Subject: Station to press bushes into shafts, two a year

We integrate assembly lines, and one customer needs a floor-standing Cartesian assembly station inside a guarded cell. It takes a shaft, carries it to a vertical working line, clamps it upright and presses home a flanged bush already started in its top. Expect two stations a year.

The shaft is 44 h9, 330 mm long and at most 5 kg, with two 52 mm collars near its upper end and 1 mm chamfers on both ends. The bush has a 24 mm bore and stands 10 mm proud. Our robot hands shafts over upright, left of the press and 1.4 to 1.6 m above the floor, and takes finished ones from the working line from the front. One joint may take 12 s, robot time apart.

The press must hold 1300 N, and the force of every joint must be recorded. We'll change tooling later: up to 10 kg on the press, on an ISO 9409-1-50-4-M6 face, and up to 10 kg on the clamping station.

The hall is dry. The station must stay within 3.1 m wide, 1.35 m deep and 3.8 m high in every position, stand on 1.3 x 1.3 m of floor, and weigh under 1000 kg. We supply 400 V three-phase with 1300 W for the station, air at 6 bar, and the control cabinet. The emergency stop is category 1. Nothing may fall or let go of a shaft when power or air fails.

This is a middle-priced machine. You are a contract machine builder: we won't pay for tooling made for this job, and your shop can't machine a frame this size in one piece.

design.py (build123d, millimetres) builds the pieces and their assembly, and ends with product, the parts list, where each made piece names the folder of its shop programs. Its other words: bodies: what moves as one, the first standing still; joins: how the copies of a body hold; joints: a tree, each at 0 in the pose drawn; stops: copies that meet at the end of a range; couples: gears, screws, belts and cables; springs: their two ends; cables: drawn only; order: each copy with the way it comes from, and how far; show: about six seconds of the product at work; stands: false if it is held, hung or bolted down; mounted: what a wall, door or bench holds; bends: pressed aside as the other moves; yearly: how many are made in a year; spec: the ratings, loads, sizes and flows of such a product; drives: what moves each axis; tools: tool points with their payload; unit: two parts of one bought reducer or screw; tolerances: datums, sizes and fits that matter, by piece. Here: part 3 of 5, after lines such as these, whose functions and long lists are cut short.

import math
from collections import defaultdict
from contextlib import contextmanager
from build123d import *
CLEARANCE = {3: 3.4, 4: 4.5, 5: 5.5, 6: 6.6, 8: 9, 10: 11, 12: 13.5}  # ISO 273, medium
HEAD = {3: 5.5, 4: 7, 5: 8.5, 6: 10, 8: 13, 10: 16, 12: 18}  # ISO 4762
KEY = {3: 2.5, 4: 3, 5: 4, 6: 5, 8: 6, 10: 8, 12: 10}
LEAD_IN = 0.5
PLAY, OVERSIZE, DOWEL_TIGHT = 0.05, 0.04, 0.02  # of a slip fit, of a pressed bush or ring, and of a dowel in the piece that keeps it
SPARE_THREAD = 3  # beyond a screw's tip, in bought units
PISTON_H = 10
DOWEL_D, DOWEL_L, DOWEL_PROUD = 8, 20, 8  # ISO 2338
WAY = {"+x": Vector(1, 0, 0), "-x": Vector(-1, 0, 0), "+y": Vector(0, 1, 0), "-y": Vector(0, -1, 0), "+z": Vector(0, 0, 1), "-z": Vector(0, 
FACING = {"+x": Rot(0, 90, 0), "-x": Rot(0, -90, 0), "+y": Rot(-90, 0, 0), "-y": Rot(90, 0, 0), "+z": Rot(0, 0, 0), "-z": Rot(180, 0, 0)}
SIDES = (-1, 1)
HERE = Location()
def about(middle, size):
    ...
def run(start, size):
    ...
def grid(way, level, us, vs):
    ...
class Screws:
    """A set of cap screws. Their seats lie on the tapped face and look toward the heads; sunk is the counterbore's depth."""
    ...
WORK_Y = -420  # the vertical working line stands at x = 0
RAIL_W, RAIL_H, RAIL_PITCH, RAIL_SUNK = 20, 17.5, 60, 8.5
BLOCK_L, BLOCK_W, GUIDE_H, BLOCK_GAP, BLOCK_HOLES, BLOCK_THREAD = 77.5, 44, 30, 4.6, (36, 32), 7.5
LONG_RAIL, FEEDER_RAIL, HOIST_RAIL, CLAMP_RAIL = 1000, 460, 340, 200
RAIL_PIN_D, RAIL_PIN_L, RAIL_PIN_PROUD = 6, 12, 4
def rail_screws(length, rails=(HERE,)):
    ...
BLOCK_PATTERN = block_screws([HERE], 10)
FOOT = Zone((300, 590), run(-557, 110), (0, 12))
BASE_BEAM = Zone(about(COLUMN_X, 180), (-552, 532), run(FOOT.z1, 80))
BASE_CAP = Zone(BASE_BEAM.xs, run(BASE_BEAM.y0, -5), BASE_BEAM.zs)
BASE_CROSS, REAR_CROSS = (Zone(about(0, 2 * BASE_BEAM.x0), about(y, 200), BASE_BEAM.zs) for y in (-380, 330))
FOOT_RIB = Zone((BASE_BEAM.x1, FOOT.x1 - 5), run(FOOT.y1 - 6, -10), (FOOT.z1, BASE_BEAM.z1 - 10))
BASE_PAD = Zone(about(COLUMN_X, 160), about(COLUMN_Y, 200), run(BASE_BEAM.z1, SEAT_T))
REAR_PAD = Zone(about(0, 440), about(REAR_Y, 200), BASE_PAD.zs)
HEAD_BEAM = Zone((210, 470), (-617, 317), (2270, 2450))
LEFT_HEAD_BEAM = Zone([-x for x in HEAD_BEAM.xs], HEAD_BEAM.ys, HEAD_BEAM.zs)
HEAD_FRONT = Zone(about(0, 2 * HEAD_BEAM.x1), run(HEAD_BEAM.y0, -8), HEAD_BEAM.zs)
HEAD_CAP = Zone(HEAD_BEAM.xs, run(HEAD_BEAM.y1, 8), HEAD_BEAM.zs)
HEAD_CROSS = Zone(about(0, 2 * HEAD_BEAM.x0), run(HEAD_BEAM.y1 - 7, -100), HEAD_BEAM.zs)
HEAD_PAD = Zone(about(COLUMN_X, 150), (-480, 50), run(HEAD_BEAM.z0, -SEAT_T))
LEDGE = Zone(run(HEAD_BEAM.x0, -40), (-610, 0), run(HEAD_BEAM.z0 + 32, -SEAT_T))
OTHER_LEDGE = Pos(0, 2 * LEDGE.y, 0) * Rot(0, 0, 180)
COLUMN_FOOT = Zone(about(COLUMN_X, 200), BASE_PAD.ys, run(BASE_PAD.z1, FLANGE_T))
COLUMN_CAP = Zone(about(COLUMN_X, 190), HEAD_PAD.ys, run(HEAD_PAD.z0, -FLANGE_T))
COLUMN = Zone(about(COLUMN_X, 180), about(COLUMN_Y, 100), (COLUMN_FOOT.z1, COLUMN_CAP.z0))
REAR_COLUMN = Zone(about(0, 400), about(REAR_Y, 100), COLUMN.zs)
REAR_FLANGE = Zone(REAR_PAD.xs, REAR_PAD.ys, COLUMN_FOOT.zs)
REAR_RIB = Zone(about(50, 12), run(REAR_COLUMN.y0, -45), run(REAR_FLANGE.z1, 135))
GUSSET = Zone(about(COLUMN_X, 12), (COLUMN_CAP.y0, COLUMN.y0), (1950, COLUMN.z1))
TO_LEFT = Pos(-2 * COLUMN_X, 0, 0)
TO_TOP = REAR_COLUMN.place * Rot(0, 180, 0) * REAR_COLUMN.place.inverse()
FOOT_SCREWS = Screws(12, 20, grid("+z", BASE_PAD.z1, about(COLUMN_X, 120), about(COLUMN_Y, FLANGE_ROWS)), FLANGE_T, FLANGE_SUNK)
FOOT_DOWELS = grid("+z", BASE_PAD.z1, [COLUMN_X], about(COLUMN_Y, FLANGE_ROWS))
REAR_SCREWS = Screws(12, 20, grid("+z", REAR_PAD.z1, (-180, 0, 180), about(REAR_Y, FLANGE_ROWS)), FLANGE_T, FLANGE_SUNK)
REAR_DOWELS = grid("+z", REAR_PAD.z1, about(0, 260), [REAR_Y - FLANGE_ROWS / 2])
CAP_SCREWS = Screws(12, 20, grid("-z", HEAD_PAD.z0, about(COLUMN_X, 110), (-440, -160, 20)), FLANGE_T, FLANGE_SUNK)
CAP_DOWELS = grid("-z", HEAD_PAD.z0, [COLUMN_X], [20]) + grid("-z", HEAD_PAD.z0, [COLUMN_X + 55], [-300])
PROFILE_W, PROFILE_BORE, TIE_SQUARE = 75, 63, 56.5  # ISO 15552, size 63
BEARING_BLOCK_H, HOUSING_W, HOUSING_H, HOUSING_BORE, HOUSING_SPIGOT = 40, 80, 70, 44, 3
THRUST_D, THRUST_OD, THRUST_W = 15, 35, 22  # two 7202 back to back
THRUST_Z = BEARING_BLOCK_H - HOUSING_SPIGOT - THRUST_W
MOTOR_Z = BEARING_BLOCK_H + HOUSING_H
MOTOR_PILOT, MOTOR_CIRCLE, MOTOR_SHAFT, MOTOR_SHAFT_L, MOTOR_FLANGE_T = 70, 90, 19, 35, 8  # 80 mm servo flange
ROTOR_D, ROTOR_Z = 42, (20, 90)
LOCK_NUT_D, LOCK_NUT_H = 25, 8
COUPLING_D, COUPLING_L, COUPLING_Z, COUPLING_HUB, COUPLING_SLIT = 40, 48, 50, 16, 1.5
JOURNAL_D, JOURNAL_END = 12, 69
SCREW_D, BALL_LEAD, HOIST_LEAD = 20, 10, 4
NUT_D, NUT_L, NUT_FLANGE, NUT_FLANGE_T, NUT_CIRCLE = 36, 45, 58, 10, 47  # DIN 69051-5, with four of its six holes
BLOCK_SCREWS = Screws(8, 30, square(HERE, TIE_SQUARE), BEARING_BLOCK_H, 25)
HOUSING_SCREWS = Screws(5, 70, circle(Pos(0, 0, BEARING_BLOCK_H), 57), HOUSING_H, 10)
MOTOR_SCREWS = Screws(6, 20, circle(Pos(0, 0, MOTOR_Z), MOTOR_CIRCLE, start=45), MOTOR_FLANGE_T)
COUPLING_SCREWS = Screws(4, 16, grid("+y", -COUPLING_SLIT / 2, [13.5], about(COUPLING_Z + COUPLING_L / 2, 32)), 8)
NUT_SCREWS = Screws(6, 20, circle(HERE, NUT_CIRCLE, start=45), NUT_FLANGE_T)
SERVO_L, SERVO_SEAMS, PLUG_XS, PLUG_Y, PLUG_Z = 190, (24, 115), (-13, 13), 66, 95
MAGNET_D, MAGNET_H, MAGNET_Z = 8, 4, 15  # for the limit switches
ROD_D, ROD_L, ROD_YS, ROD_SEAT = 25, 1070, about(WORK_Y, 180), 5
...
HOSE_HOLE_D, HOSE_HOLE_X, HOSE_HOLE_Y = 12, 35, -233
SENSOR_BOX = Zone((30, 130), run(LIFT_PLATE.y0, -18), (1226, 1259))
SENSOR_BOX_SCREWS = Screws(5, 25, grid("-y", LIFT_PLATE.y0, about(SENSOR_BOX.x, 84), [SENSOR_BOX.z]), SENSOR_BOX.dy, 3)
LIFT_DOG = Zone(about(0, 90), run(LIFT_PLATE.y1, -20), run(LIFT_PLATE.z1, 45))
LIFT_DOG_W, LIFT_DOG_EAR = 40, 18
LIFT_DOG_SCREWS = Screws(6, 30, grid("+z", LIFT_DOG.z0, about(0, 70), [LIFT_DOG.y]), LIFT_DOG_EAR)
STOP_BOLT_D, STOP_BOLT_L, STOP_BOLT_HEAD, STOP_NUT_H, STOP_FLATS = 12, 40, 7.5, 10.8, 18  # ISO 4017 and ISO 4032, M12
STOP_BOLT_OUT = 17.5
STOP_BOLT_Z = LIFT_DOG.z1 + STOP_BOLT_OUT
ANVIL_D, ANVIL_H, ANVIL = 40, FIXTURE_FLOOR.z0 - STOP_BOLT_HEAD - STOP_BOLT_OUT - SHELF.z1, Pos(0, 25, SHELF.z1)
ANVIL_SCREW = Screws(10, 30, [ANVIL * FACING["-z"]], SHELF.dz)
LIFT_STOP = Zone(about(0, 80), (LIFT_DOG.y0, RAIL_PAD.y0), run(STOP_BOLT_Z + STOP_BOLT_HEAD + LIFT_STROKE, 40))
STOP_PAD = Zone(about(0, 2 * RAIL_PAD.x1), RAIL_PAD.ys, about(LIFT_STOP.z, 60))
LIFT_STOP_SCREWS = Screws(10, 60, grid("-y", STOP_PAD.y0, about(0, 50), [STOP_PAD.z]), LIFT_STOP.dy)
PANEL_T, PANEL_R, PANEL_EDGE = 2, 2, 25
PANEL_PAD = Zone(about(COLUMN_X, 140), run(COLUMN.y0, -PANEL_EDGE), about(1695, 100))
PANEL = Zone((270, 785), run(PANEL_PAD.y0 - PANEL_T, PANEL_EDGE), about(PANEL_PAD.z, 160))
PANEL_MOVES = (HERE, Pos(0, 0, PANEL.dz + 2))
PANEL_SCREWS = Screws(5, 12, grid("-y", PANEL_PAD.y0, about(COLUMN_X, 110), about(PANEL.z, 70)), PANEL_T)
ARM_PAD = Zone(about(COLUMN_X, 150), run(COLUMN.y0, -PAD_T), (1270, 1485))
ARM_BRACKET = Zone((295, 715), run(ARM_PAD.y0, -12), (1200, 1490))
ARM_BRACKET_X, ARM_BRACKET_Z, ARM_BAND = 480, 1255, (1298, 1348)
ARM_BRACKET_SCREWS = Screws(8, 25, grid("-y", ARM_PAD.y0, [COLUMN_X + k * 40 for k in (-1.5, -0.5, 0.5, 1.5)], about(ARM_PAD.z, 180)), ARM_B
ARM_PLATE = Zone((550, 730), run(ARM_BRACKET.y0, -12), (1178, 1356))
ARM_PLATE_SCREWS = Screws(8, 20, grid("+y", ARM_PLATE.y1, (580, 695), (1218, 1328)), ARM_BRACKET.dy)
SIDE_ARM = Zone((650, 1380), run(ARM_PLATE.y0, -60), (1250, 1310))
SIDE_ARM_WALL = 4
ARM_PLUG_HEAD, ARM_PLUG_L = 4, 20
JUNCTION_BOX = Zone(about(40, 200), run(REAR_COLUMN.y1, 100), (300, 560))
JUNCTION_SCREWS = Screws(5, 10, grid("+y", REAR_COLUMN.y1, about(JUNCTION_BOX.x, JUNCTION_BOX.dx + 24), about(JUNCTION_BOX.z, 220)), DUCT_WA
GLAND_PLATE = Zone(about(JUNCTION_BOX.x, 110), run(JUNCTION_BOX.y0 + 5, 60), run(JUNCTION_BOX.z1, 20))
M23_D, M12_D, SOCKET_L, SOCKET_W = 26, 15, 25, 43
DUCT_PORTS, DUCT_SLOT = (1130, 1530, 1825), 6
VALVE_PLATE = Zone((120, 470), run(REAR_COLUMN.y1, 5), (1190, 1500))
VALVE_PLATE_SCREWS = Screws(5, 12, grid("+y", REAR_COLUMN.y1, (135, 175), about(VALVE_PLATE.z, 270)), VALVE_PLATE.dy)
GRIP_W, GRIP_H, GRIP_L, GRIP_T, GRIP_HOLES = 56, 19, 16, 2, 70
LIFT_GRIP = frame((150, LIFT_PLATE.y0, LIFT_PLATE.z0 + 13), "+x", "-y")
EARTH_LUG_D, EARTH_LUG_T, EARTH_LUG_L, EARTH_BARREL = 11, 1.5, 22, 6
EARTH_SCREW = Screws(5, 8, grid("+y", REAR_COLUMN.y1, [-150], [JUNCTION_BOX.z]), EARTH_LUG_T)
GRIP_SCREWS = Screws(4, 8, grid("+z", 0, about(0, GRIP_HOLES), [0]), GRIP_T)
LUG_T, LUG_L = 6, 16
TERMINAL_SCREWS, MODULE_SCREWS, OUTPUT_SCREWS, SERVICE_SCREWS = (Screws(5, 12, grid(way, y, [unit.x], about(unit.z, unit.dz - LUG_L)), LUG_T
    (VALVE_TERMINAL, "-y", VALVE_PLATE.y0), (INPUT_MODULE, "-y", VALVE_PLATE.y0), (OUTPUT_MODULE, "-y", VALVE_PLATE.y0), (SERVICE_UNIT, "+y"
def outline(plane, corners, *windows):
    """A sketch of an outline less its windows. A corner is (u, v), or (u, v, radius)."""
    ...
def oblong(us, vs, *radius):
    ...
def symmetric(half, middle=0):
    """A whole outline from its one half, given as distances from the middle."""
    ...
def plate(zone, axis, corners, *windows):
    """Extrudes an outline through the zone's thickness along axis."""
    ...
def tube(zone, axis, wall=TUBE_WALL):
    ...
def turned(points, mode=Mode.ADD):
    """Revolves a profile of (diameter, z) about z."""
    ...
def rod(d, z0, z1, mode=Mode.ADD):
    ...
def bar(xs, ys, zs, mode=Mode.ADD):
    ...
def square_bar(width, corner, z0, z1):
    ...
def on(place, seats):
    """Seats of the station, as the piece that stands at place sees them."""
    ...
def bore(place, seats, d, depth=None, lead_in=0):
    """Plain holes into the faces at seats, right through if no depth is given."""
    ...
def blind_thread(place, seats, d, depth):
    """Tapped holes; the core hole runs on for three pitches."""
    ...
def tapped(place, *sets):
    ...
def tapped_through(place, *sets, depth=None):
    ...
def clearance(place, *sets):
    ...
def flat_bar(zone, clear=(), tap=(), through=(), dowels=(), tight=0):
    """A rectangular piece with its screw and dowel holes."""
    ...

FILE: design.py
def make_shelf_flange():
    return flat_bar(SHELF_FLANGE, clear=[SHELF_SCREWS], dowels=SHELF_DOWELS)


def make_shelf_rib():
    rib = SHELF_RIB
    with BuildPart() as piece:
        plate(rib, "x", [(rib.y1, rib.z0), (rib.y1, rib.z1), (rib.y0, rib.z1), (rib.y0, rib.z1 - SHELF_RIB_NOSE, 10)])
    return piece.part


def make_anvil_post():
    with BuildPart() as piece:
        rod(ANVIL_D, 0, ANVIL_H)
        tapped(ANVIL, ANVIL_SCREW)
        blind_thread(HERE, [Pos(0, 0, ANVIL_H)], STOP_BOLT_D, STOP_BOLT_L - STOP_NUT_H + 1)
    return piece.part


def make_lift_carriage():
    with BuildPart() as piece:
        Box(*LIFT_PLATE.size)
        bore(LIFT_PLATE.place, LIFT_PLATE_HOLES, CLEARANCE[8])  # for slings
        clearance(LIFT_PLATE.place, LIFT_BLOCK_SCREWS, WEB_SCREWS.moved(HERE, OTHER_WEB))
        tapped(LIFT_PLATE.place, LIFT_DOG_SCREWS, SENSOR_BOX_SCREWS, GRIP_SCREWS.moved(LIFT_GRIP))
    return piece.part


def make_lift_web():
    return flat_bar(WEB, tap=[WEB_SCREWS], through=CHEEK_SCREWS[1:], dowels=CHEEK_DOWELS[1], tight=DOWEL_TIGHT)


def make_fixture_cheek():
    side, nose = CHEEK, CHEEK.z0 + NOSE_H
    with BuildPart() as piece:
        plate(side, "x", [(side.y0, side.z0), (side.y1, side.z0), (side.y1, CHEEK_HEEL_Z, 3), (TOP_PLATE.y1, CHEEK_HEEL_Z, 10), (TOP_PLATE.y1, side.z1),
                          (CHEEK_STEP_Y, side.z1), (CHEEK_STEP_Y, CLAMP_PLATE.z1 + 2, 10), (CHEEK_FACE_Y, CLAMP_PLATE.z1 + 2),
                          (CHEEK_FACE_Y, nose, 8), (side.y0 + NOSE_SLOPE_L, nose, 20), (side.y0, side.z0 + NOSE_TIP_H, 3)])
        bore(side.place, CHEEK_DOWELS[1], DOWEL_D)
        clearance(side.place, CHEEK_SCREWS[1], BRIDGE_SCREWS[1], STAY_SCREWS[1].moved(*STAY_MOVES))
        tapped(side.place, FLOOR_SCREWS, TOP_SCREWS, CLAMP_PLATE_SCREWS)
    return piece.part


def make_fixture_bridge():
    return flat_bar(BRIDGE, tap=BRIDGE_SCREWS)


def make_fixture_stay():
    return flat_bar(STAY, tap=STAY_SCREWS)


def make_fixture_floor():
    floor, (front, back) = FIXTURE_FLOOR, about(LOCK_Y, 50)
    with BuildPart() as piece:
        plate(floor, "z", [(floor.x1, floor.y0, 8), (floor.x1, floor.y1), (-floor.x1, floor.y1), (-floor.x1, back, 8), (floor.x0, back, 8), (floor.x0, front, 8), (-floor.x1, front, 8), (-floor.x1, floor.y0, 8)])
        bore(floor.place, grid("-z", floor.z0, [0], [LIFT_Y]), LIFT_THREAD)
        bore(floor.place, NEST_DOWELS, DOWEL_D - DOWEL_TIGHT)
        bore(floor.place, grid("+z", floor.z1, about(0, 2 * HOSE_HOLE_X), [HOSE_HOLE_Y]), HOSE_HOLE_D)
        bore(floor.place, [LOCK_ROD, *NEST_SCREW.seats], FLOAT_HOLE)
        clearance(floor.place, FLOOR_SCREWS.moved(HERE, OTHER_CHEEK), NEST_PLATE_SCREWS, CLAMP_VALVE_SCREWS)
    return piece.part


def make_top_plate():
    top, half, (front, back) = TOP_PLATE, TOP_NECK / 2, about(WORK_Y, TOP_THROAT)
    with BuildPart() as piece:
        plate(top, "z", [(half, top.y0, 8), (half, CHEEK_FACE_Y, 20), (top.x1, CHEEK_STEP_Y), (top.x1, top.y1, 3), (top.x0, top.y1, 3), (top.x0, CHEEK_STEP_Y), (-half, CHEEK_FACE_Y, 20),
                         (-half, back, 8), (TOP_THROAT_X, back, 20), (TOP_THROAT_X, front, 20), (-half, front, 8), (-half, top.y0, 8)])
        clearance(top.place, TOP_SCREWS.moved(HERE, OTHER_CHEEK), SENSOR_POST_SCREWS)
    return piece.part


def make_sensor_post():
    with BuildPart() as piece:
        Box(*SENSOR_POST.size)
        bore(SENSOR_POST.place, [PART_SENSOR], SENSOR_D)
        tapped(SENSOR_POST.place, SENSOR_POST_SCREWS)
    return piece.part


def make_clamp_plate():
    return flat_bar(CLAMP_PLATE, clear=[CLAMP_PLATE_SCREWS.moved(HERE, OTHER_CHEEK), COMPACT_SCREWS.moved(*COMPACTS)], through=[rail_screws(CLAMP_RAIL, [CLAMP_RAIL_SEAT])])


def make_jaw_carrier():
    """Tapped at both ends, so that it serves either jaw."""
    return flat_bar(JAW_CARRIER, clear=CARRIER_SCREWS[1:], tap=[JAW_SCREWS[1], JAW_SCREWS[0].moved(Pos(2 * JAW_CARRIER.x, 0, 0))])


def make_jaw():
    neck = JAW_NECK_Y
    with BuildPart() as piece:
        plate(JAW, "x", [(JAW.y0, JAW.z0, 5), (JAW.y1 - 25, JAW.z0, 3), (JAW.y1 - 25, JAW_BACK_Z - 10, 8), (JAW.y1, JAW_BACK_Z + 10, 8), (JAW.y1, JAW.z1, 8), (neck, JAW.z1, 8),
                         (neck - 25, JAW_BACK_Z, 10), (neck - 70, JAW_BACK_Z, 20), (JAW.y0, JAW_NOSE_Z, 5)])
        clearance(JAW.place, JAW_SCREWS[1], PAD_SCREWS[1], COMPACT_ROD_SCREW.moved(COMPACTS[1]))
    return piece.part


def make_jaw_pad():
    pad, mouth = JAW_PAD, VEE_X - JAW_PAD.x0
    with BuildPart() as piece:
        plate(pad, "z", [(pad.x1, pad.y0), (pad.x1, pad.y1), (pad.x0, pad.y1, 1), (pad.x0, pad.y + mouth, 1), (VEE_X, pad.y, VEE_R), (pad.x0, pad.y - mouth, 1), (pad.x0, pad.y0, 1)])
        tapped(pad.place, PAD_SCREWS[1])
    return piece.part


def make_nest_plate():
    base, (width, depth) = NEST_PLATE, NEST_FORK
    with BuildPart() as piece:
        plate(base, "z", symmetric([(width / 2, base.y0 + depth, 12), (width / 2, base.y0, 5), (base.x1, base.y0, 12), (base.x1, base.y1, 5)]))
        bore(base.place, grid("+z", base.z1, [0], [WORK_Y]), NEST_SPIGOT, TOOL_SPIGOT + 1, LEAD_IN)
        bore(base.place, NEST_DOWELS, DOWEL_D)
        clearance(base.place, NEST_SCREW)
        tapped_through(base.place, NEST_PLATE_SCREWS)
    return piece.part


def make_nest():
    with BuildPart() as piece:
        turned([(0, -TOOL_SPIGOT), *NEST_PROFILE, (0, NEST_H)])
        bore(HERE, [Pos(0, 0, NEST_H)], NEST_BORE, NEST_DEPTH, NEST_LEAD_IN)
        fillet(piece.edges().filter_by_position(Axis.Z, NEST_H - NEST_DEPTH, NEST_H - NEST_DEPTH), NEST_R)
        Hole(NEST_SCREW.d / 2)
    return piece.part


def make_lock_rod():
    with BuildPart() as piece:
        rod(LOCK_ROD_D, -LOCK_ROD_L, 0)
        chamfer(piece.edges().filter_by(GeomType.CIRCLE), LEAD_IN)
        tapped(LOCK_ROD, LOCK_ROD_SCREW)
    return piece.part


def make_float_bush():
    with BuildPart() as piece:
        rod(FLOAT_D, 0, FLOAT_L)
        rod(FLOAT_FLANGE, *run(FLOAT_L, FLOAT_FLANGE_T))
        Hole(LOCK_ROD_SCREW.d / 2 + 0.25)
    return piece.part


def make_lift_dog():
    dog = LIFT_DOG
    with BuildPart() as piece:
        plate(dog, "y", symmetric([(dog.x1, dog.z0), (dog.x1, dog.z0 + LIFT_DOG_EAR, 2), (LIFT_DOG_W / 2, dog.z0 + LIFT_DOG_EAR, 7), (LIFT_DOG_W / 2, dog.z1, 5)]))
        bore(dog.place, grid("+z", dog.z1, [0], [dog.y]), STOP_BOLT_D)
        clearance(dog.place, LIFT_DOG_SCREWS)
    return piece.part


def make_lift_stop():
    return flat_bar(LIFT_STOP, clear=[LIFT_STOP_SCREWS])


# ---------------------------------------------------------------- panels, side arm and valve plate


def make_panel():
    t, r = PANEL_T, PANEL_R
    (front, back), (low, high) = PANEL.ys, PANEL.zs
    with BuildPart() as piece:
        plate(PANEL, "x", [(front, low, r + t), (back, low), (back, low + t), (front + t, low + t, r), (front + t, high - t, r), (back, high - t), (back, high), (front, high, r + t)])
        clearance(PANEL.place, PANEL_SCREWS)
    return piece.part


def make_arm_bracket():
    holder, (low, high), lug = ARM_BRACKET, ARM_BAND, ARM_PLATE.x0 + 10
    with BuildPart() as piece:
        plate(holder, "y", [(holder.x0, holder.z1, 5), (holder.x0, ARM_BRACKET_Z, 5), (ARM_BRACKET_X - 20, ARM_BRACKET_Z, 5), (ARM_BRACKET_X - 20, low, 12), (lug, low, 12), (lug, holder.z0, 5),
                            (holder.x1, holder.z0, 5), (holder.x1, high, 5), (ARM_BRACKET_X, high, 12), (ARM_BRACKET_X, holder.z1, 5)])
        clearance(holder.place, ARM_BRACKET_SCREWS, ARM_PLATE_SCREWS)
    return piece.part


def make_arm_plate():
    return flat_bar(ARM_PLATE, through=[ARM_PLATE_SCREWS])


def make_side_arm():
    with BuildPart() as piece:
        tube(SIDE_ARM, "x", SIDE_ARM_WALL)
    return piece.part


def make_valve_plate():
    with BuildPart() as piece:
        plate(VALVE_PLATE, "y", oblong(VALVE_PLATE.xs, VALVE_PLATE.zs, 5))
        clearance(VALVE_PLATE.place, VALVE_PLATE_SCREWS)
        tapped_through(VALVE_PLATE.place, TERMINAL_SCREWS, MODULE_SCREWS, OUTPUT_SCREWS, SERVICE_SCREWS)
    return piece.part


# ---------------------------------------------------------------- bought parts


def make_cap_screw(d, length):
    with BuildPart() as piece:
        tip = min(0.12 * d, 0.6)
        turned([(0, -length), (d - 2 * tip, -length), (d, tip - length), (d, 0), (HEAD[d], 0), (HEAD[d], 0.9 * d), (0.9 * HEAD[d], d), (0, d)])
        with BuildSketch(Plane.XY.offset(d)):
            RegularPolygon(KEY[d] / 2, 6, major_radius=False)
        extrude(amount=-0.55 * d, mode=Mode.SUBTRACT)
    return piece.part


def make_dowel(d, length):
    with BuildPart() as piece:
        rod(d, 0, length)
        chamfer(piece.edges().filter_by(GeomType.CIRCLE), d / 10)
    return piece.part


def make_mandrel_spring():
    coil = Helix(SPRING_L / SPRING_TURNS, SPRING_L, SPRING_D / 2)
    with BuildPart() as piece:
        with BuildSketch(Plane(coil @ 0, z_dir=coil % 0)):
            Circle(SPRING_WIRE / 2)
        sweep(path=coil, is_frenet=True)
        rod(2 * SPRING_D, 0, SPRING_L, Mode.INTERSECT)  # ground ends
    return piece.part


def hexagon(flats, height):
    with BuildSketch() as sketch:
        RegularPolygon(flats / 2, 6, major_radius=False)
    extrude(sketch.sketch, height)


def make_stop_bolt():
    with BuildPart() as piece:
        hexagon(STOP_FLATS, STOP_BOLT_HEAD)
        rod(STOP_BOLT_D, -STOP_BOLT_L, 0)
    return piece.part


def make_nut(d, flats, height):
    with BuildPart() as piece:
        hexagon(flats, height)
        Hole(d / 2)
    return piece.part


def make_grease_nipple():
    with BuildPart() as piece:
        hexagon(NIPPLE_FLATS, 3)
        turned([(0, -NIPPLE_L), (NIPPLE_D, -NIPPLE_L), (NIPPLE_D, 3), (4.5, 5.5), (6.5, 7.5), (4, 10), (0, 10)])
    return piece.part


def make_cable_grip():
    inner, outer, end = GRIP_W / 2, GRIP_W / 2 + GRIP_T, GRIP_HOLES / 2 + 5
    half = [(inner, GRIP_H), (inner, 0), (end, 0), (end, GRIP_T), (outer, GRIP_T), (outer, GRIP_H + GRIP_T, 2)]
    with BuildPart() as piece:
        extrude(outline(Plane.XZ, symmetric(half)), GRIP_L / 2, both=True)
        clearance(HERE, GRIP_SCREWS)
    return piece.part


def rail_section(play=0):
    half, waist = RAIL_W / 2 + play, RAIL_W / 2 - 3 + play
    return symmetric([(half, 0), (half, 6), (waist, 8.5), (waist, 10.5), (half, 13), (half, RAIL_H - 1.5 + play), (half - 1.5, RAIL_H + play)])


def make_rail(length):
    with BuildPart() as piece:
        extrude(outline(Plane.YZ, rail_section()), length / 2, both=True)
        with Locations(*rail_screws(length).seats), Locations((0, 0, RAIL_H)):
            CounterBoreHole(3, 4.75, RAIL_SUNK)
    return piece.part


def make_runner_block():
    with BuildPart() as piece:
        bar(about(0, 50.5), about(0, BLOCK_W), (BLOCK_GAP, GUIDE_H))
        bar(about(0, BLOCK_L), about(0, BLOCK_W - 1), (BLOCK_GAP, GUIDE_H - 1))  # end caps with their wipers
        extrude(outline(Plane.YZ, rail_section(0.03)), BLOCK_L, both=True, mode=Mode.SUBTRACT)
        bore(HERE, BLOCK_PATTERN.seats, 5, BLOCK_THREAD)
    return piece.part


def motor_flange():
    """Flange, pilot and shaft room of a motor that stands on a coupling housing."""
    square_bar(HOUSING_W, 5, 0, MOTOR_FLANGE_T)
    rod(MOTOR_PILOT - PLAY, -HOUSING_SPIGOT, 0)
    clearance(Pos(0, 0, MOTOR_Z), MOTOR_SCREWS)
    rod(MOTOR_SHAFT + PLAY, -HOUSING_SPIGOT, ROTOR_Z[0], Mode.SUBTRACT)
    rod(ROTOR_D + 1, ROTOR_Z[0] - PLAY, ROTOR_Z[1] + PLAY, Mode.SUBTRACT)


def make_motor_rotor():
    with BuildPart() as piece:
        rod(MOTOR_SHAFT, -MOTOR_SHAFT_L, ROTOR_Z[0])
        rod(ROTOR_D, *ROTOR_Z)
    return piece.part


def make_press_motor():
    with BuildPart() as piece:
        with BuildSketch():
            Rectangle(HOUSING_W - 2, HOUSING_W - 2)
            with GridLocations(HOUSING_W, HOUSING_W, 2, 2):  # flutes over the flange screws
                RectangleRounded(30, 30, 6, mode=Mode.SUBTRACT)
        extrude(amount=SERVO_L - 30)
        for z in SERVO_SEAMS:  # between end shield, stator and brake
            bar(about(0, HOUSING_W), about(0, HOUSING_W), run(z, 1), Mode.SUBTRACT)
        square_bar(HOUSING_W - 6, 36, 0, SERVO_L - 30)
        square_bar(HOUSING_W - 14, 26, 0, SERVO_L)  # encoder cap
        for x in PLUG_XS:  # angled M23 plugs, power and feedback
            with Locations(Pos(x, 0, SERVO_L - 45) * FACING["+y"]):
                rod(18, 0, PLUG_Y)
            with Locations((x, PLUG_Y, 0)):
                rod(24, PLUG_Z, SERVO_L - 25)
        motor_flange()
    return piece.part


def make_hoist_motor():
    d, length = HOIST_MOTOR_D, HOIST_MOTOR_L
    with BuildPart() as piece:
        turned([(0, 0), (74, 0), (74, 14), (d - 4, 18), (d - 4, 85), (d, 85), (d, length - 14), (d - 10, length - 4), (d - 30, length), (0, length)])
        with on(Pos(0, 0, MOTOR_Z), MOTOR_SCREWS.seats):
            rod(13, 0, length, Mode.SUBTRACT)
        extrude(outline(Plane.YZ, oblong(about(0, 50), TERMINAL_BOX_Z, 6)), TERMINAL_BOX_R, dir=(-1, 0, 0))
        extrude(outline(Plane.XZ, oblong(about(0, 44), TERMINAL_BOX_Z, 4)), d / 2 + 8, dir=(0, 1, 0))  # encoder box
        motor_flange()
    return piece.part


def make_screw_spindle(length):
    """The journal has the standard fixed-bearing end. The thread is drawn plain, at its major diameter"""
    seat_end = THRUST_Z + THRUST_W + LOCK_NUT_H + 2
    with BuildPart() as piece:
        turned([(0, -length), (SCREW_D, -length), (SCREW_D, THRUST_Z), (THRUST_D, THRUST_Z), (THRUST_D, seat_end), (JOURNAL_D, seat_end), (JOURNAL_D, JOURNAL_END), (0, JOURNAL_END)])
        rod(6, -length, 16 - length, Mode.SUBTRACT)
    return piece.part


def make_flange_nut():
    with BuildPart() as piece:
        rod(NUT_FLANGE, 0, NUT_FLANGE_T)
        rod(NUT_D - PLAY, NUT_FLANGE_T - NUT_L, 0)
        Hole((SCREW_D + PLAY) / 2)
        bore(HERE, grid("+x", NUT_FLANGE / 2, [0], [NUT_FLANGE_T / 2]), 3, NUT_FLANGE / 2, 1.5)  # flush grease nipple, DIN 3405
        clearance(HERE, NUT_SCREWS)
    return piece.part


def make_bearing_ring(inside, outside, width, outer):
    race = (inside + outside) / 2 - 2 + PLAY * outer
    ridge = about(width / 2, width / 2 + PLAY * outer)
    with BuildPart() as piece:
        face = outside if outer else inside
        turned([(face, 0), (race, 0), (race, ridge[0]), (race + 4, ridge[0]), (race + 4, ridge[1]), (race, ridge[1]), (race, width), (face, width)])
    return piece.part


def make_lock_nut():
    with BuildPart() as piece:
        turned([(THRUST_D, 0), (LOCK_NUT_D - 4, 0), (LOCK_NUT_D, 1.5), (LOCK_NUT_D, LOCK_NUT_H), (THRUST_D, LOCK_NUT_H)])
        with PolarLocations(LOCK_NUT_D / 2, 4):
            Box(4, 4, 2 * LOCK_NUT_H, mode=Mode.SUBTRACT)
    return piece.part


def make_coupling():
    with BuildPart() as piece:
        rod(COUPLING_D, 0, COUPLING_L)
        for z in (COUPLING_HUB, COUPLING_L / 2 - 1, COUPLING_L - COUPLING_HUB - 2):  # bellows
            turned(oblong((COUPLING_D - 8, COUPLING_D), run(z, 2)), Mode.SUBTRACT)
        Hole(JOURNAL_D / 2)
        rod(MOTOR_SHAFT, COUPLING_L / 2 - 2, COUPLING_L, Mode.SUBTRACT)
        for z in (0, COUPLING_L - COUPLING_HUB):
            bar((0, COUPLING_D), about(0, COUPLING_SLIT), run(z, COUPLING_HUB), Mode.SUBTRACT)
        with on(Pos(0, 0, COUPLING_Z), COUPLING_SCREWS.seats):
            rod(COUPLING_SCREWS.d, -COUPLING_D, 0, Mode.SUBTRACT)
            rod(CLEARANCE[COUPLING_SCREWS.d], 0, COUPLING_D, Mode.SUBTRACT)
            rod(HEAD[COUPLING_SCREWS.d] + 0.5, COUPLING_SCREWS.grip, COUPLING_D, Mode.SUBTRACT)
    return piece.part


def make_ball_bushing():
    with BuildPart() as piece:
        rod(BUSHING_D, 0, BUSHING_L)
        Hole((ROD_D + 0.03) / 2)
        turned(oblong((BUSHING_D - 2, BUSHING_D), about(BUSHING_L / 2, 4)), Mode.SUBTRACT)  # grease groove, and its way to the balls
        bore(HERE, grid("+x", BUSHING_D / 2, [0], [BUSHING_L / 2]), 3)
    return piece.part


def make_earth_lug():
    with BuildPart() as piece:
        rod(EARTH_LUG_D, 0, EARTH_LUG_T)
        bar((EARTH_LUG_D / 2 - 1, EARTH_LUG_L), about(0, EARTH_BARREL), (0, EARTH_BARREL))
        Hole(CLEARANCE[EARTH_SCREW.d] / 2)
    return piece.part


def make_breather():
    with BuildPart() as piece:
        hexagon(BREATHER_FLATS, 5)
        rod(BREATHER_D, -BREATHER_L, 0)
    return piece.part


def make_comb_insert():
    """Its lips keep it in the comb. It is drawn as squeezed, and a tenth higher when free"""
    with BuildPart() as piece:
        plate(INSERT, "x", symmetric([(INSERT.dy / 2, INSERT.z0), (INSERT.dy / 2, INSERT.z1, INSERT_R)], INSERT.y))
        with on(INSERT.place, [HERE]):
            for x, side in zip(INSERT.xs, SIDES):
                bar(sorted(run(x, side * INSERT_LIP)), about(INSERT.y, INSERT.dy + 2 * INSERT_LIP), (INSERT.z0, INSERT.z1 + INSERT_LIP))
        for lane, d in zip(CABLE_LANES, CABLE_SIZES):
            bore(INSERT.place, grid("+x", INSERT.x1 + INSERT_LIP, [INSERT.y + lane], [INSERT.z]), d)
    return piece.part


def make_magnet():
    with BuildPart() as piece:
        rod(MAGNET_D - 2 * PLAY, 0, MAGNET_H)
    return piece.part


def make_load_cell():
    with BuildPart() as piece:
        rod(CELL_D, 0, CELL_H)
        rod(CELL_STUD, -CELL_STUD_L, CELL_H + CELL_STUD_L)
    return piece.part


def make_duct(zone, screws, ports=()):
    """Wiring duct with its lid on; at the ports, fingers are broken out of its sides. Duct and lid are one solid"""
    with BuildPart() as piece:
        plate(zone, "z", oblong(zone.xs, zone.ys, 2), oblong(about(zone.x, zone.dx - 2 * DUCT_WALL), (zone.y0 + screws.through, zone.y1 - DUCT_WALL)))
        with BuildSketch(zone.plane("y")), Locations(*[(seat.position.X, seat.position.Z) for seat in screws.seats]):
            SlotCenterToCenter(DUCT_SLOT, CLEARANCE[screws.d], rotation=90)
        extrude(amount=zone.dy, mode=Mode.SUBTRACT)
        bore(zone.place, screws.moved(Pos(0, zone.dy, 0)).seats, 10, DUCT_WALL)
        if ports:
            bore(zone.place, grid("+x", zone.x1, [zone.y], ports), zone.dy - 12)
    return piece.part


def make_cable_chain(width, height, radius, pitch, runs, floors, lanes, sizes):
    """A loop about z with two runs along +x. Each run ends in an open link whose floor lies toward floors, and whose split clamp grips the cables."""
    bend, wall, rung = math.pi * radius, round(height / 9), round(height / 11)
    count = round((bend + sum(runs)) / pitch)
    step = (bend + sum(runs)) / count

    def along(s):
        turn = min(max(s - runs[0], 0), bend)
        return Rot(0, 0, -math.degrees(turn / radius)) * Pos(runs[0] + turn - s, -radius, 0)

    joints = [along(k * step) for k in range(count + 1)]
    links = [along((k + 0.5) * step) for k in range(count)]
    with BuildPart() as piece:
        with BuildSketch():
            Circle(radius + height / 2)
            Circle(radius - height / 2, mode=Mode.SUBTRACT)
            Rectangle(2 * radius, 4 * radius, align=(Align.MIN, Align.CENTER), mode=Mode.SUBTRACT)
            for side, length in zip(SIDES, runs):
                with Locations((0, side * radius)):
                    Rectangle(length + CHAIN_END, height, align=(Align.MIN, Align.CENTER))
            with Locations(*joints), GridLocations(0, height, 1, 2):  # the gaps between the links
                Rectangle(height / 6, height / 6, rotation=45, mode=Mode.SUBTRACT)
        extrude(amount=width / 2, both=True)
        Box(4 * (radius + max(runs)), 4 * radius, width - 2 * wall, mode=Mode.SUBTRACT)
        with Locations(*links), GridLocations(0, height - rung - 3, 1, 2):  # crossbars
            Box(0.36 * pitch, rung, width - wall)
        with Locations(*joints), Locations((0, 0, -width / 2), (0, 0, width / 2)):  # pivots
            Cylinder(height / 5, 2, mode=Mode.SUBTRACT)
        for side, length, floor in zip(SIDES, runs, floors):
            bar(run(length, CHAIN_END), run(side * radius + floor * height / 2, -floor * CHAIN_FLOOR), about(0, width - wall))
            bore(HERE, grid("+y", side * radius + height / 2, [length + CHAIN_END / 2], about(0, width - 22)), CLEARANCE[5], height)
            front, back = (length + x for x in CHAIN_CLAMP)
            bar((front, back), about(side * radius, height), about(0, width - wall))
            for lane, d in zip(lanes, sizes):
                bore(HERE, grid("+x", back, [side * radius], [-lane]), d, back - front)
            with Locations((length + CHAIN_END * 0.6, side * radius, 0)), GridLocations(CHAIN_END / 2, 0, 2, 1), Locations((0, 0, -width / 2), (0, 0, width / 2)):  # rivets
                Cylinder(height / 10, 2, mode=Mode.SUBTRACT)
    return piece.part


def make_gear_motor():
    """Servo motor with brake lying along x, on a right-angle hypoid gearbox whose output looks up."""
    half = GEARBOX_W / 2
    with BuildPart() as piece:
        square_bar(GEARBOX_W, 4, -GEARBOX_W, 0)
        with Locations(Pos(0, 0, -half) * FACING["+x"]):
            rod(GEARBOX_W - 6, 0, GEARMOTOR_L - half)
        extrude(outline(Plane.YZ.offset(GEARBOX_W), oblong(about(0, GEARBOX_W), (-GEARBOX_W, 0), 8)), GEARMOTOR_L - 2 * GEARBOX_W, dir=(1, 0, 0))
        rod(GEARBOX_PILOT - PLAY, 0, GEARBOX_PILOT_H)
        chamfer(piece.edges().group_by(Axis.Z)[-1], LEAD_IN)
        rod(GEARBOX_COLLAR + PLAY, -10, GEARBOX_PILOT_H, Mode.SUBTRACT)
        rod(31, -30 - PLAY, -10 + PLAY, Mode.SUBTRACT)
        bore(GEARBOX, GEARBOX_SCREWS.seats, GEARBOX_SCREWS.d, GEARBOX_SCREWS.bite + SPARE_THREAD)
    return piece.part


def make_gear_shaft():
    collar, end = PULLEY_Z - DRIVE_PLATE.z0, PULLEY_Z + PULLEY_H - 1 - DRIVE_PLATE.z0
    with BuildPart() as piece:
        turned([(0, -30), (30, -30), (30, -10), (GEARBOX_COLLAR, -10), (GEARBOX_COLLAR, collar), (GEARBOX_SHAFT, collar), (GEARBOX_SHAFT, end), (0, end)])
        bar((GEARBOX_SHAFT / 2 - 3, GEARBOX_SHAFT / 2 + 2), about(0, GEARBOX_KEY), (collar + 3, end - 2))  # key, DIN 6885
        bore(GEARBOX, PULLEY_SCREW.seats, PULLEY_SCREW.d, PULLEY_SCREW.bite + SPARE_THREAD)
    return piece.part


def make_pulley():
    with BuildPart() as piece:
        with BuildSketch():
            Circle(PULLEY_D / 2)
            with PolarLocations(PULLEY_D / 2, PULLEY_TEETH, start_angle=6):
                Trapezoid(4.4, 2.4, 65, rotation=90, mode=Mode.SUBTRACT)
        extrude(amount=PULLEY_H)
        for z in (0, PULLEY_H - PULLEY_FLANGE):
            rod(PULLEY_RIM, *run(z, PULLEY_FLANGE))
        Hole(GEARBOX_SHAFT / 2)
        bar((0, GEARBOX_SHAFT / 2 + 2.3), about(0, GEARBOX_KEY), (0, PULLEY_H), Mode.SUBTRACT)
    return piece.part


def make_belt():
    # The belt's back, without its teeth
    with BuildPart() as piece:
        with BuildSketch():
            SlotCenterToCenter(IDLER_X - PULLEY_X, PULLEY_D + 2 * BELT_T)
            SlotCenterToCenter(IDLER_X - PULLEY_X, PULLEY_D, mode=Mode.SUBTRACT)
        extrude(amount=BELT_W / 2, both=True)
    return piece.part


def make_buffer(d, length, stud):
    with BuildPart() as piece:
        rod(d, 0, length)
        fillet(piece.edges().filter_by(GeomType.CIRCLE).sort_by(Axis.Z)[-1], 2)
        rod(BUFFER_STUD, -stud, 0)
    return piece.part


def make_sensor():
    with BuildPart() as piece:
        rod(SENSOR_D, 0, SENSOR_L)
    return piece.part


def piston_room(d, rod_d, z, stroke, mouth):
    """The room of a piston whose back lies at z when it is run in, and the rod's way out to mouth."""
    rod(d, z, z + PISTON_H + stroke, Mode.SUBTRACT)
    rod(rod_d + PLAY, z, mouth, Mode.SUBTRACT)


def piston(d, rod_d, z, tip):
    rod(d - PLAY, z, z + PISTON_H)
    rod(rod_d, z, tip)

def make_finger_cylinder():
    with BuildPart() as piece:
        extrude(outline(Plane.XY, oblong(about(0, MINI_W), about(0, MINI_T), 2)), MINI_L / 2, both=True)
        with Locations((0, -MINI_T / 2, 0)), GridLocations(MINI_RODS, 0, 2, 1):  # switch slots
            Box(4, 6, MINI_L, mode=Mode.SUBTRACT)
        bar(run(-MINI_W / 2, -MINI_RAIL[0]), about(0, MINI_RAIL[1]), about(0, MINI_L))
        with GridLocations(MINI_RODS, 0, 2, 1):
            piston_room(MINI_BORE, MINI_ROD, 0, FINGER_STROKE, MINI_L / 2)
        bore(MINI, MINI_SCREWS.seats, MINI_SCREWS.d, MINI_SCREWS.bite + SPARE_THREAD)
    return piece.part


def make_finger_slide():
    with BuildPart() as piece:
        bar(run(-MINI_W / 2 - PLAY, -MINI_TABLE_T), about(0, MINI_T - 1), run(MINI_HEAD_Z, -MINI_TABLE_L))
        bar(run(-MINI_W / 2, -MINI_RAIL[0] - PLAY), about(0, MINI_RAIL[1] + PLAY), about(0, 2 * MINI_HEAD_Z), Mode.SUBTRACT)
        bar((-MINI_W / 2 - MINI_RAIL[0] - 1, MINI_W / 2 - 2), about(0, MINI_T), about(MINI_HEAD_Z, MINI_HEAD))
        with GridLocations(MINI_RODS, 0, 2, 1):
            piston(MINI_BORE, MINI_ROD, FINGER_STROKE, MINI_HEAD_Z)
        bore(MINI, FINGER_SCREWS.seats, FINGER_SCREWS.d, FINGER_SCREWS.bite + SPARE_THREAD)
    return piece.part


def make_feeder_cylinder():
    with BuildPart() as piece:
        rod(FEEDER_BARREL, -FEEDER_L, 0)
        for z in (-FEEDER_L, -FEEDER_CAP_L):
            rod(FEEDER_CAP, *run(z, FEEDER_CAP_L))
            with Locations(Pos(0, 0, z + FEEDER_CAP_L / 2) * FACING["+y"]):  # throttle valve
                rod(SMALL_THROTTLE_D, 0, FEEDER_CAP / 2 + SMALL_THROTTLE_L)
        rod(FEEDER_NOSE, 0, FEEDER_NOSE_L)
        piston_room(FEEDER_BORE, FEEDER_ROD, FEEDER_CAP_L - FEEDER_L, FEEDER_STROKE, FEEDER_NOSE_L)
    return piece.part


def make_feeder_piston():
    with BuildPart() as piece:
        piston(FEEDER_BORE, FEEDER_ROD, FEEDER_CAP_L - FEEDER_L, FEEDER_REACH)
        bore(FEEDER_CYLINDER, FEEDER_ROD_SCREW.seats, FEEDER_ROD_SCREW.d, FEEDER_ROD_SCREW.bite + SPARE_THREAD)
    return piece.part


def throttle_valve():
    with Locations(Pos(0, 0, THROTTLE_Z) * FACING["-y"]):
        rod(THROTTLE_D, 0, PROFILE_W / 2 + THROTTLE_L)


def make_lift_cylinder():
    with BuildPart() as piece:
        square_bar(PROFILE_W - 2, 10, -LIFT_BARREL_L, 0)
        with PolarLocations(PROFILE_W / 2, 4):  # switch slots
            Box(8, 6, 2 * LIFT_BARREL_L, mode=Mode.SUBTRACT)
        square_bar(PROFILE_W, 8, -LIFT_HEAD_L, 0)
        rod(LIFT_BOSS, 0, 28)
        throttle_valve()
        piston_room(LIFT_BORE, LIFT_ROD, LIFT_PISTON_Z, LIFT_STROKE + 2 * LIFT_RESERVE, 28)
        for screws in (LIFT_CYLINDER_SCREWS, LIFT_CAP_SCREWS):
            bore(LIFT_CYLINDER, screws.seats, screws.d, screws.bite + SPARE_THREAD)
    return piece.part


def make_lift_end_cap():
    with BuildPart() as piece:
        square_bar(PROFILE_W, 8, -LIFT_CAP_L, 0)
        chamfer(piece.edges().group_by(Axis.Z)[0], 4)
        clearance(LIFT_CAP, LIFT_CAP_SCREWS)
        throttle_valve()
    return piece.part


def make_lift_piston():
    with BuildPart() as piece:
        piston(LIFT_BORE, LIFT_ROD, LIFT_PISTON_Z + LIFT_RESERVE, LIFT_SHOULDER - SHELF.z0)
        rod(LIFT_THREAD, *run(LIFT_SHOULDER - SHELF.z0, LIFT_THREAD_L))
    return piece.part


def make_floating_coupling():
    height = FIXTURE_FLOOR.z0 - COUPLER_Z
    with BuildPart() as piece:
        hexagon(27, height)
        rod(40, 30, height - 12)
        rod(LIFT_THREAD, height, height + COUPLER_STUD_L)
        rod(LIFT_THREAD, 0, LIFT_THREAD_L + SPARE_THREAD, Mode.SUBTRACT)
    return piece.part


def make_rod_lock():
    with BuildPart() as piece:
        plate(ROD_LOCK, "z", oblong(ROD_LOCK.xs, ROD_LOCK.ys, 6))
        bore(ROD_LOCK.place, LOCK_ROD_SCREW.seats, LOCK_ROD_D + 0.4)
        bore(ROD_LOCK.place, grid("-x", ROD_LOCK.x0, about(ROD_LOCK.y, 60), (*about(ROD_LOCK.z, 100), ROD_LOCK.z)), 9, 2)  # cover screws
        bore(ROD_LOCK.place, ROD_LOCK_SCREWS.seats, ROD_LOCK_SCREWS.d, ROD_LOCK_SCREWS.bite + SPARE_THREAD)
    return piece.part


def make_clamp_cylinder():
    with BuildPart() as piece:
        square_bar(COMPACT_W, 3, -COMPACT_L, 0)
        piston_room(COMPACT_BORE, COMPACT_ROD, COMPACT_PISTON_Z, JAW_STROKE, 0)
        bore(HERE, COMPACT_SCREWS.seats, COMPACT_SCREWS.d, COMPACT_SCREWS.bite + SPARE_THREAD)
        bore(HERE, COMPACT_PORTS, COMPACT_PORT_D, COMPACT_PORT_L)
    return piece.part


def make_clamp_piston():
    with BuildPart() as piece:
        piston(COMPACT_BORE, COMPACT_ROD, COMPACT_PISTON_Z, COMPACT_REACH)
        bore(HERE, COMPACT_ROD_SCREW.seats, COMPACT_ROD_SCREW.d, COMPACT_ROD_SCREW.bite + SPARE_THREAD)
    return piece.part


def make_clamp_valve():
    with BuildPart() as piece:
        Box(*CLAMP_VALVE.size)
        with GridLocations(CLAMP_VALVE.dx, 16, 2, 3):  # seams between its slices
            Box(4, 2, CLAMP_VALVE.dz, mode=Mode.SUBTRACT)
        bore(CLAMP_VALVE.place, CLAMP_VALVE_SCREWS.seats, CLAMP_VALVE_SCREWS.d, CLAMP_VALVE_SCREWS.bite + SPARE_THREAD)
    return piece.part


def make_lugged_unit(zone, screws, *raised):
    """A valve terminal, bus module or service unit, with a mounting lug at each end and what stands out from its front."""
    with BuildPart() as piece:
        Box(*zone.size)
        with on(zone.place, [HERE]):
            for block in raised:
                bar(block.xs, block.ys, block.zs)
        with on(zone.place, screws.seats):
            bar(about(0, zone.dx), about(0, LUG_L), (LUG_T, zone.dy), Mode.SUBTRACT)
        clearance(zone.place, screws)
    return piece.part


def make_junction_box():
    box = JUNCTION_BOX
    with BuildPart() as piece:
        plate(box, "y", oblong(box.xs, box.zs, 6))
        with on(box.place, [HERE]):
            bar(about(box.x, box.dx + 44), run(box.y0, DUCT_WALL), box.zs)
            bar(about(box.x, box.dx + 4), run(box.y1, -14), about(box.z, box.dz + 4))  # lid
            bar(GLAND_PLATE.xs, GLAND_PLATE.ys, GLAND_PLATE.zs)
            bar(about(box.x, 120), about(box.y, SOCKET_W), run(box.z0, -30))  # power socket, size 24 B
            bar(run(box.x0, -30), about(box.y, SOCKET_W), run(box.z + 15, 83))  # signal socket, size 10 B
        for k, d in enumerate((M23_D, M23_D, M23_D, M12_D, M12_D)):  # screened sockets: three encoders, the load cell and the bus
            with on(box.place, grid("+x", box.x1, [box.y], [box.z + 38 * (k - 2)])):
                rod(d, 0, SOCKET_L)
        clearance(box.place, JUNCTION_SCREWS)
    return piece.part


def make_arm_plug():
    side, wall = SIDE_ARM.dy, SIDE_ARM_WALL
    with BuildPart() as piece:
        square_bar(side, 2 * wall, 0, ARM_PLUG_HEAD)
        square_bar(side - 2 * wall + OVERSIZE, wall, -ARM_PLUG_L, 0)
        bar(about(0, side - 4 * wall), about(0, side - 4 * wall), (-ARM_PLUG_L, 0), Mode.SUBTRACT)
    return piece.part


def make_circlip():
    with BuildPart() as piece:
        rod(CIRCLIP_GROOVE, 0, CIRCLIP_T)
        Hole(IDLER_OD / 2 - 2.4)
        bar((0, IDLER_OD), about(0, 8), (0, CIRCLIP_T), Mode.SUBTRACT)
    return piece.part


# ---------------------------------------------------------------- where each copy stands, in the order of assembly


class Plan:
    """Gathers the copies' places, bodies, joins and steps."""

    def __init__(self):
        self.places, self.bodies, self.joins, self.order = defaultdict(list), defaultdict(list, frame=[]), [], []
        self.steps, self.body = self.order, "frame"

    def stand(self, name, places, body=None):
        names = []
        for place in places if isinstance(places, list) else [places]:
            self.places[name].append(place)
            names.append(f"{name}-{len(self.places[name])}")
        self.bodies[body or self.body] += names
        return names

    def step(self, names, way, travel):
        self.steps.append({"put": names, "from": [round(v, 6) for v in WAY.get(way, way)], "travel": travel})
        return names

    def put(self, name, places, way, travel=60, body=None):
        return self.step(self.stand(name, places, body), way, travel)

    def join(self, names, others, how):
        """Joins copies pair by pair, or each of them to the one other."""
        self.joins += [[name, others[k * len(others) // len(names)], how] for k, name in enumerate(names)]
        return names

    def weld(self, name, places, way, *onto, travel=60):
        names = self.put(name, places, way, travel)
        for others in onto:
            self.join(*sorted((names, others), key=len, reverse=True), "weld")  # MAG fillets
        return names

    def screw(self, *sets, body=None, reach=1, turns=False):
        """Screws that hold a turning part, or clamp less than their diameter, come coated with thread lock."""
        for screws in sets:
            way, lock = tuple(Plane(screws.seats[0]).z_dir), " thread lock" if turns or screws.grip < screws.d else ""
            self.put(f"Screw M{screws.d}x{screws.length}{lock}", [seat * Pos(0, 0, screws.grip) for seat in screws.seats], way, screws.length + screws.sunk + reach, body)

    def screw_singly(self, screws, aside=None):
        """Screws with ribs or plates between them: each comes by its own way, from aside if that is given."""
        for seat in screws.seats:
            self.screw(Screws(screws.d, screws.length, [seat], screws.through, screws.sunk))
            if aside:
                self.from_aside(aside)

    def from_aside(self, move):
        """The last step begins with a move across."""
        step = self.steps[-1]
        step["path"] = [list(Vector(step.pop("from")) * step.pop("travel")), list(move)]

    def sensor(self, name, place, face):
        """A sensor in a tapped hole, locked by a nut on the face that lies so far behind its tip."""
        way = tuple(Plane(place).z_dir)
        self.put(name, place, way)
        self.put("Sensor nut", place * Pos(0, 0, face), way)

    def dowel(self, seats, into, d=DOWEL_D, length=DOWEL_L, proud=DOWEL_PROUD):
        pins = self.put(f"Dowel {d}x{length}", [seat * Pos(0, 0, proud - length) for seat in seats], tuple(Plane(seats[0]).z_dir), 2 * length)
        self.join(pins, into, "press")

    def rail_pins(self, seats, into):
        self.dowel(seats, into, RAIL_PIN_D, RAIL_PIN_L, RAIL_PIN_PROUD)

    @contextmanager
    def group(self, name, way, travel, body=None):
        """What is built on the bench first, and then put in as one."""
        outer, outer_body = self.steps, self.body
        self.steps, self.body = [], body or self.body
        yield
        outer.append({"group": name, "steps": self.steps})
        self.steps, self.body = outer, outer_body
        self.step(["@" + name], way, travel)


def fit_frame(plan):
    """Each unit is screwed on and lined up; then its dowel holes are reamed and the dowels driven."""
    base_y = 2 * BASE_BEAM.y
    beams = plan.put("Base beam", BASE_BEAM.both(), "+z")
    plan.weld("Base cross beam", BASE_CROSS.place, "+z", beams, travel=100)
    cross = plan.weld("Rear cross beam", REAR_CROSS.place, "+z", beams, travel=100)
    for way, turn in (("-y", HERE), ("+y", Pos(0, base_y, 0) * Rot(0, 0, 180))):
        pair = beams if way == "-y" else beams[::-1]
        plan.weld("Base cap", [turn * place for place in BASE_CAP.both()], way, pair)
        outward = [Rot(0, 0, 180), HERE]
        tabs = plan.weld("Foot tab", [turn * place * spin for place, spin in zip(FOOT.both(), outward)], "-z", pair)
        plan.weld("Foot rib", [turn * place * spin for place, spin in zip(FOOT_RIB.both(), outward)], "+z", pair, tabs, travel=100)
    base_pads = plan.weld("Base pad", BASE_PAD.both(), "+z", beams)
    rear_pad = plan.weld("Rear pad", REAR_PAD.place, "+z", cross)

    left_pads = [("Bracket pad", BRACKET_PAD.place, "-y"), ("Outrigger pad", OUTRIGGER_PAD.place, "-x")]
    right_pads = [("Panel pad", [move * PANEL_PAD.place for move in PANEL_MOVES], "-y"), ("Arm pad", ARM_PAD.place, "-y")]
    for name, move, unit_pads in (("Left column", TO_LEFT, left_pads), ("Right column", HERE, right_pads)):
        with plan.group(name.lower(), "+z", 100):
            column = plan.put(name, move * COLUMN.place, "+z")
            plan.weld("Column foot", move * COLUMN_FOOT.place, "-z", column)
            cap = plan.weld("Column cap", move * COLUMN_CAP.place, "+z", column)
            plan.weld("Gusset", move * GUSSET.place, "-y", column, cap, travel=400)
            for pad in unit_pads:
                plan.weld(*pad, column)
        plan.screw(FOOT_SCREWS.moved(move))
    with plan.group("rear column", "+z", 100):
        column = plan.put("Rear column", REAR_COLUMN.place, "+z")
        foot = plan.weld("Rear flange", REAR_FLANGE.place, "-z", column)
        plan.weld("Rear flange", TO_TOP * REAR_FLANGE.place, "+z", column)
        rail_pads = plan.weld("Rail pad", RAIL_PAD.both(), "-y", column)
        plan.weld("Shelf pad", SHELF_PAD.place, "-y", column, rail_pads)
        plan.weld("Stop pad", STOP_PAD.place, "-y", column)
        plan.weld("Rear rib", REAR_RIB.both(), "-y", column, foot)
    plan.screw_singly(REAR_SCREWS)

    with plan.group("head", "+z", 100):
        cross = plan.put("Head cross beam", HEAD_CROSS.place, "+z")
        beams = [plan.weld(name, zone.place, "+z", cross, travel=200)[0] for name, zone in (("Left head beam", LEFT_HEAD_BEAM), ("Right head beam", HEAD_BEAM))]
        plan.weld("Ledge", [OTHER_LEDGE * LEDGE.place, LEDGE.place], "-z", beams)
        plan.weld("Head front plate", HEAD_FRONT.place, "-y", beams)
        plan.weld("Head cap", HEAD_CAP.both(), "+y", beams)
        head_pads = plan.weld("Head pad", HEAD_PAD.both(), "-z", beams)
        top_pad = plan.weld("Rear pad", TO_TOP * REAR_PAD.place, "-z", cross)
    plan.screw_singly(CAP_SCREWS.moved(TO_LEFT, HERE))
    plan.screw(REAR_SCREWS.moved(TO_TOP))
    for seats, pads in ((FOOT_DOWELS, base_pads), (CAP_DOWELS, head_pads)):
        for move, pad in zip((TO_LEFT, HERE), pads):
            for seat in seats:
                plan.dowel([move * seat], [pad])
    plan.dowel(REAR_DOWELS, rear_pad)
    plan.dowel([TO_TOP * seat for seat in REAR_DOWELS], top_pad)


def fit_lift(plan):
    plan.rail_pins(LIFT_PINS, ["Rail pad-2"])
    plan.put("Long rail", LIFT_RAILS, "-y")
    plan.screw(rail_screws(LONG_RAIL, LIFT_RAILS))
    plan.put("Runner block", LIFT_BLOCKS[::2], "-z", 360, "lift")
    plan.put("Runner block", LIFT_BLOCKS[1::2], "+z", 360, "lift")
    with plan.group("shelf", "-y", 100):
        shelf = plan.put("Shelf", SHELF.place, "+z")
        flange = plan.weld("Shelf flange", SHELF_FLANGE.place, "-z", shelf)
        plan.weld("Shelf rib", SHELF_RIB.both(), "-z", shelf, flange, travel=150)
        plan.put("Buffer", SHELF_BUFFERS, "+z")
        plan.put("Rod lock", ROD_LOCK.place, "+z")
        plan.screw(ROD_LOCK_SCREWS)
        plan.put("Anvil post", ANVIL, "+z")
        plan.screw(ANVIL_SCREW)
        plan.put("Stop nut", ANVIL * Pos(0, 0, ANVIL_H), "+z")
        plan.put("Stop bolt", ANVIL * Pos(0, 0, ANVIL_H + STOP_BOLT_OUT), "+z")
        plan.put("Lock rod", LOCK_ROD, "-z", 200, "lift")
    plan.screw_singly(SHELF_SCREWS, (0, 0, -250))
    plan.dowel(SHELF_DOWELS, ["Shelf pad-1"])
    plan.put("Lift stop", LIFT_STOP.place, "-y")
    plan.screw(LIFT_STOP_SCREWS)

    with plan.group("fixture", "+z", 190, "lift"):
        plan.put("Lift carriage", LIFT_PLATE.place, "+z")
        webs = plan.put("Lift web", WEB.both(), "-y")
        plan.screw(WEB_SCREWS.moved(OTHER_WEB, HERE))
        for place, way, screws, dowels, web in zip(CHEEK.both(), ("-x", "+x"), CHEEK_SCREWS, CHEEK_DOWELS, webs):
            plan.put("Fixture cheek", place, way)
            plan.screw(screws)
            plan.dowel(dowels, [web])
        plan.put("Fixture bridge", BRIDGE.place, "-z", 100)
        plan.put("Fixture stay", STAYS, "+z", 150)
        plan.screw(*BRIDGE_SCREWS, *[screws.moved(*STAY_MOVES) for screws in STAY_SCREWS])
        with plan.group("floor", "-z", 100):
            floor = plan.put("Fixture floor", FIXTURE_FLOOR.place, "+z")
            plan.put("Clamp valve", CLAMP_VALVE.place, "-z")
            plan.screw(CLAMP_VALVE_SCREWS)
            plan.put("Nest plate", NEST_PLATE.place, "+z")
            plan.put("Nest", Pos(0, WORK_Y, NEST_PLATE.z1), "+z")
            plan.screw(NEST_PLATE_SCREWS)
            plan.screw(NEST_SCREW, reach=FIXTURE_FLOOR.dz)
            plan.dowel(NEST_DOWELS, floor)
        plan.screw(FLOOR_SCREWS.moved(OTHER_CHEEK, HERE))
        with plan.group("clamp plate", "+z", 250):
            plan.put("Clamp plate", CLAMP_PLATE.place, "+z")
            plan.put("Clamp rail", CLAMP_RAIL_SEAT, "-y")
            plan.screw(rail_screws(CLAMP_RAIL, [CLAMP_RAIL_SEAT]))
            for jaw, place in zip(JAWS, COMPACTS):
                plan.step(plan.stand("Clamp cylinder", place) + plan.stand("Clamp piston", place, jaw), "-y", 60)
            plan.screw(COMPACT_SCREWS.moved(*COMPACTS))
        plan.screw(CLAMP_PLATE_SCREWS.moved(OTHER_CHEEK, HERE))
        for k, (jaw, way) in enumerate(zip(JAWS, ("-x", "+x"))):
            plan.put("Runner block", JAW_BLOCKS[k], way, 120, jaw)
            plan.put("Jaw carrier", JAW_CARRIER.both()[k], way, 120, jaw)
            plan.screw(CARRIER_SCREWS[k], body=jaw)
            with plan.group(jaw, way, 120, jaw):
                plan.put("Jaw", JAW.both()[k], "+z")
                plan.put("Jaw pad", JAW_PAD.both()[k] * Rot(0, 0, 180 * (1 - k)), "-z")
                plan.screw(PAD_SCREWS[k])
            plan.screw(JAW_SCREWS[k], COMPACT_ROD_SCREW.moved(COMPACTS[k]), body=jaw)
        plan.put("Top plate", TOP_PLATE.place, "+z")
        plan.screw(TOP_SCREWS.moved(OTHER_CHEEK, HERE))
        plan.put("Sensor post", SENSOR_POST.place, "-y")
        plan.screw(SENSOR_POST_SCREWS)
        plan.sensor("Part sensor", PART_SENSOR, PART_SENSOR.position.Y - SENSOR_POST.y0)
        plan.put("Sensor box", SENSOR_BOX.place, "-y")
        plan.put("Lift dog", LIFT_DOG.place, "+z")
        plan.screw(SENSOR_BOX_SCREWS, LIFT_DOG_SCREWS)
        plan.put("Stop nut", Pos(0, LIFT_DOG.y, LIFT_DOG.z1), "+z")
        plan.put("Stop bolt", Pos(0, LIFT_DOG.y, STOP_BOLT_Z), "+z")
    plan.screw(LIFT_BLOCK_SCREWS, body="lift")
    with plan.group("lift cylinder", "-z", 200):
        barrel = plan.stand("Lift cylinder", LIFT_CYLINDER) + plan.stand("Lift cylinder end cap", LIFT_CAP)
        plan.step(barrel + plan.stand("Lift piston", LIFT_CYLINDER, "lift"), "+z", 60)
        plan.screw(LIFT_CAP_SCREWS)
        plan.put("Rod nut", Pos(0, LIFT_Y, LIFT_SHOULDER), "+z", body="lift")
        plan.put("Floating coupling", Pos(0, LIFT_Y, COUPLER_Z), "+z", body="lift")
    plan.screw(LIFT_CYLINDER_SCREWS)
    plan.put("Rod nut", Pos(0, LIFT_Y, FIXTURE_FLOOR.z1), "+z", 300, "lift")
    plan.put("Float bush", LOCK_ROD, "+z", FLOAT_L + 5, "lift")
    plan.from_aside((-100, 0, 0))
    plan.screw(LOCK_ROD_SCREW, body="lift", turns=True)


def fit_screw_drive(plan, drive, way, spindle, screw, motor):
    """Thrust bearing, housing, coupling and motor, on a screw that is already there."""
    plan.put("Bearing block", drive, way, 90)
    plan.screw(BLOCK_SCREWS.moved(drive))
    seat, flange = drive * Pos(0, 0, THRUST_Z), drive * Pos(0, 0, MOTOR_Z)
    plan.step(plan.stand("Thrust bearing outer ring", seat) + plan.stand("Thrust bearing inner ring", seat, spindle), way, 70)
    plan.put("Lock nut", seat * Pos(0, 0, THRUST_W), way, 50, spindle)
    plan.put("Coupling housing", drive, way, 50)
    plan.screw(HOUSING_SCREWS.moved(drive))
    coupling = plan.put("Coupling", drive * Pos(0, 0, COUPLING_Z), way, 70, spindle)
    rotor = plan.stand(motor + " rotor", flange, spindle)
    plan.step(plan.stand(motor, flange) + rotor, way, 60)
    plan.join(screw + rotor, coupling, "clamp")
    plan.screw(MOTOR_SCREWS.moved(drive))
    plan.screw(COUPLING_SCREWS.moved(drive), body=spindle, reach=HOUSING_W / 2)
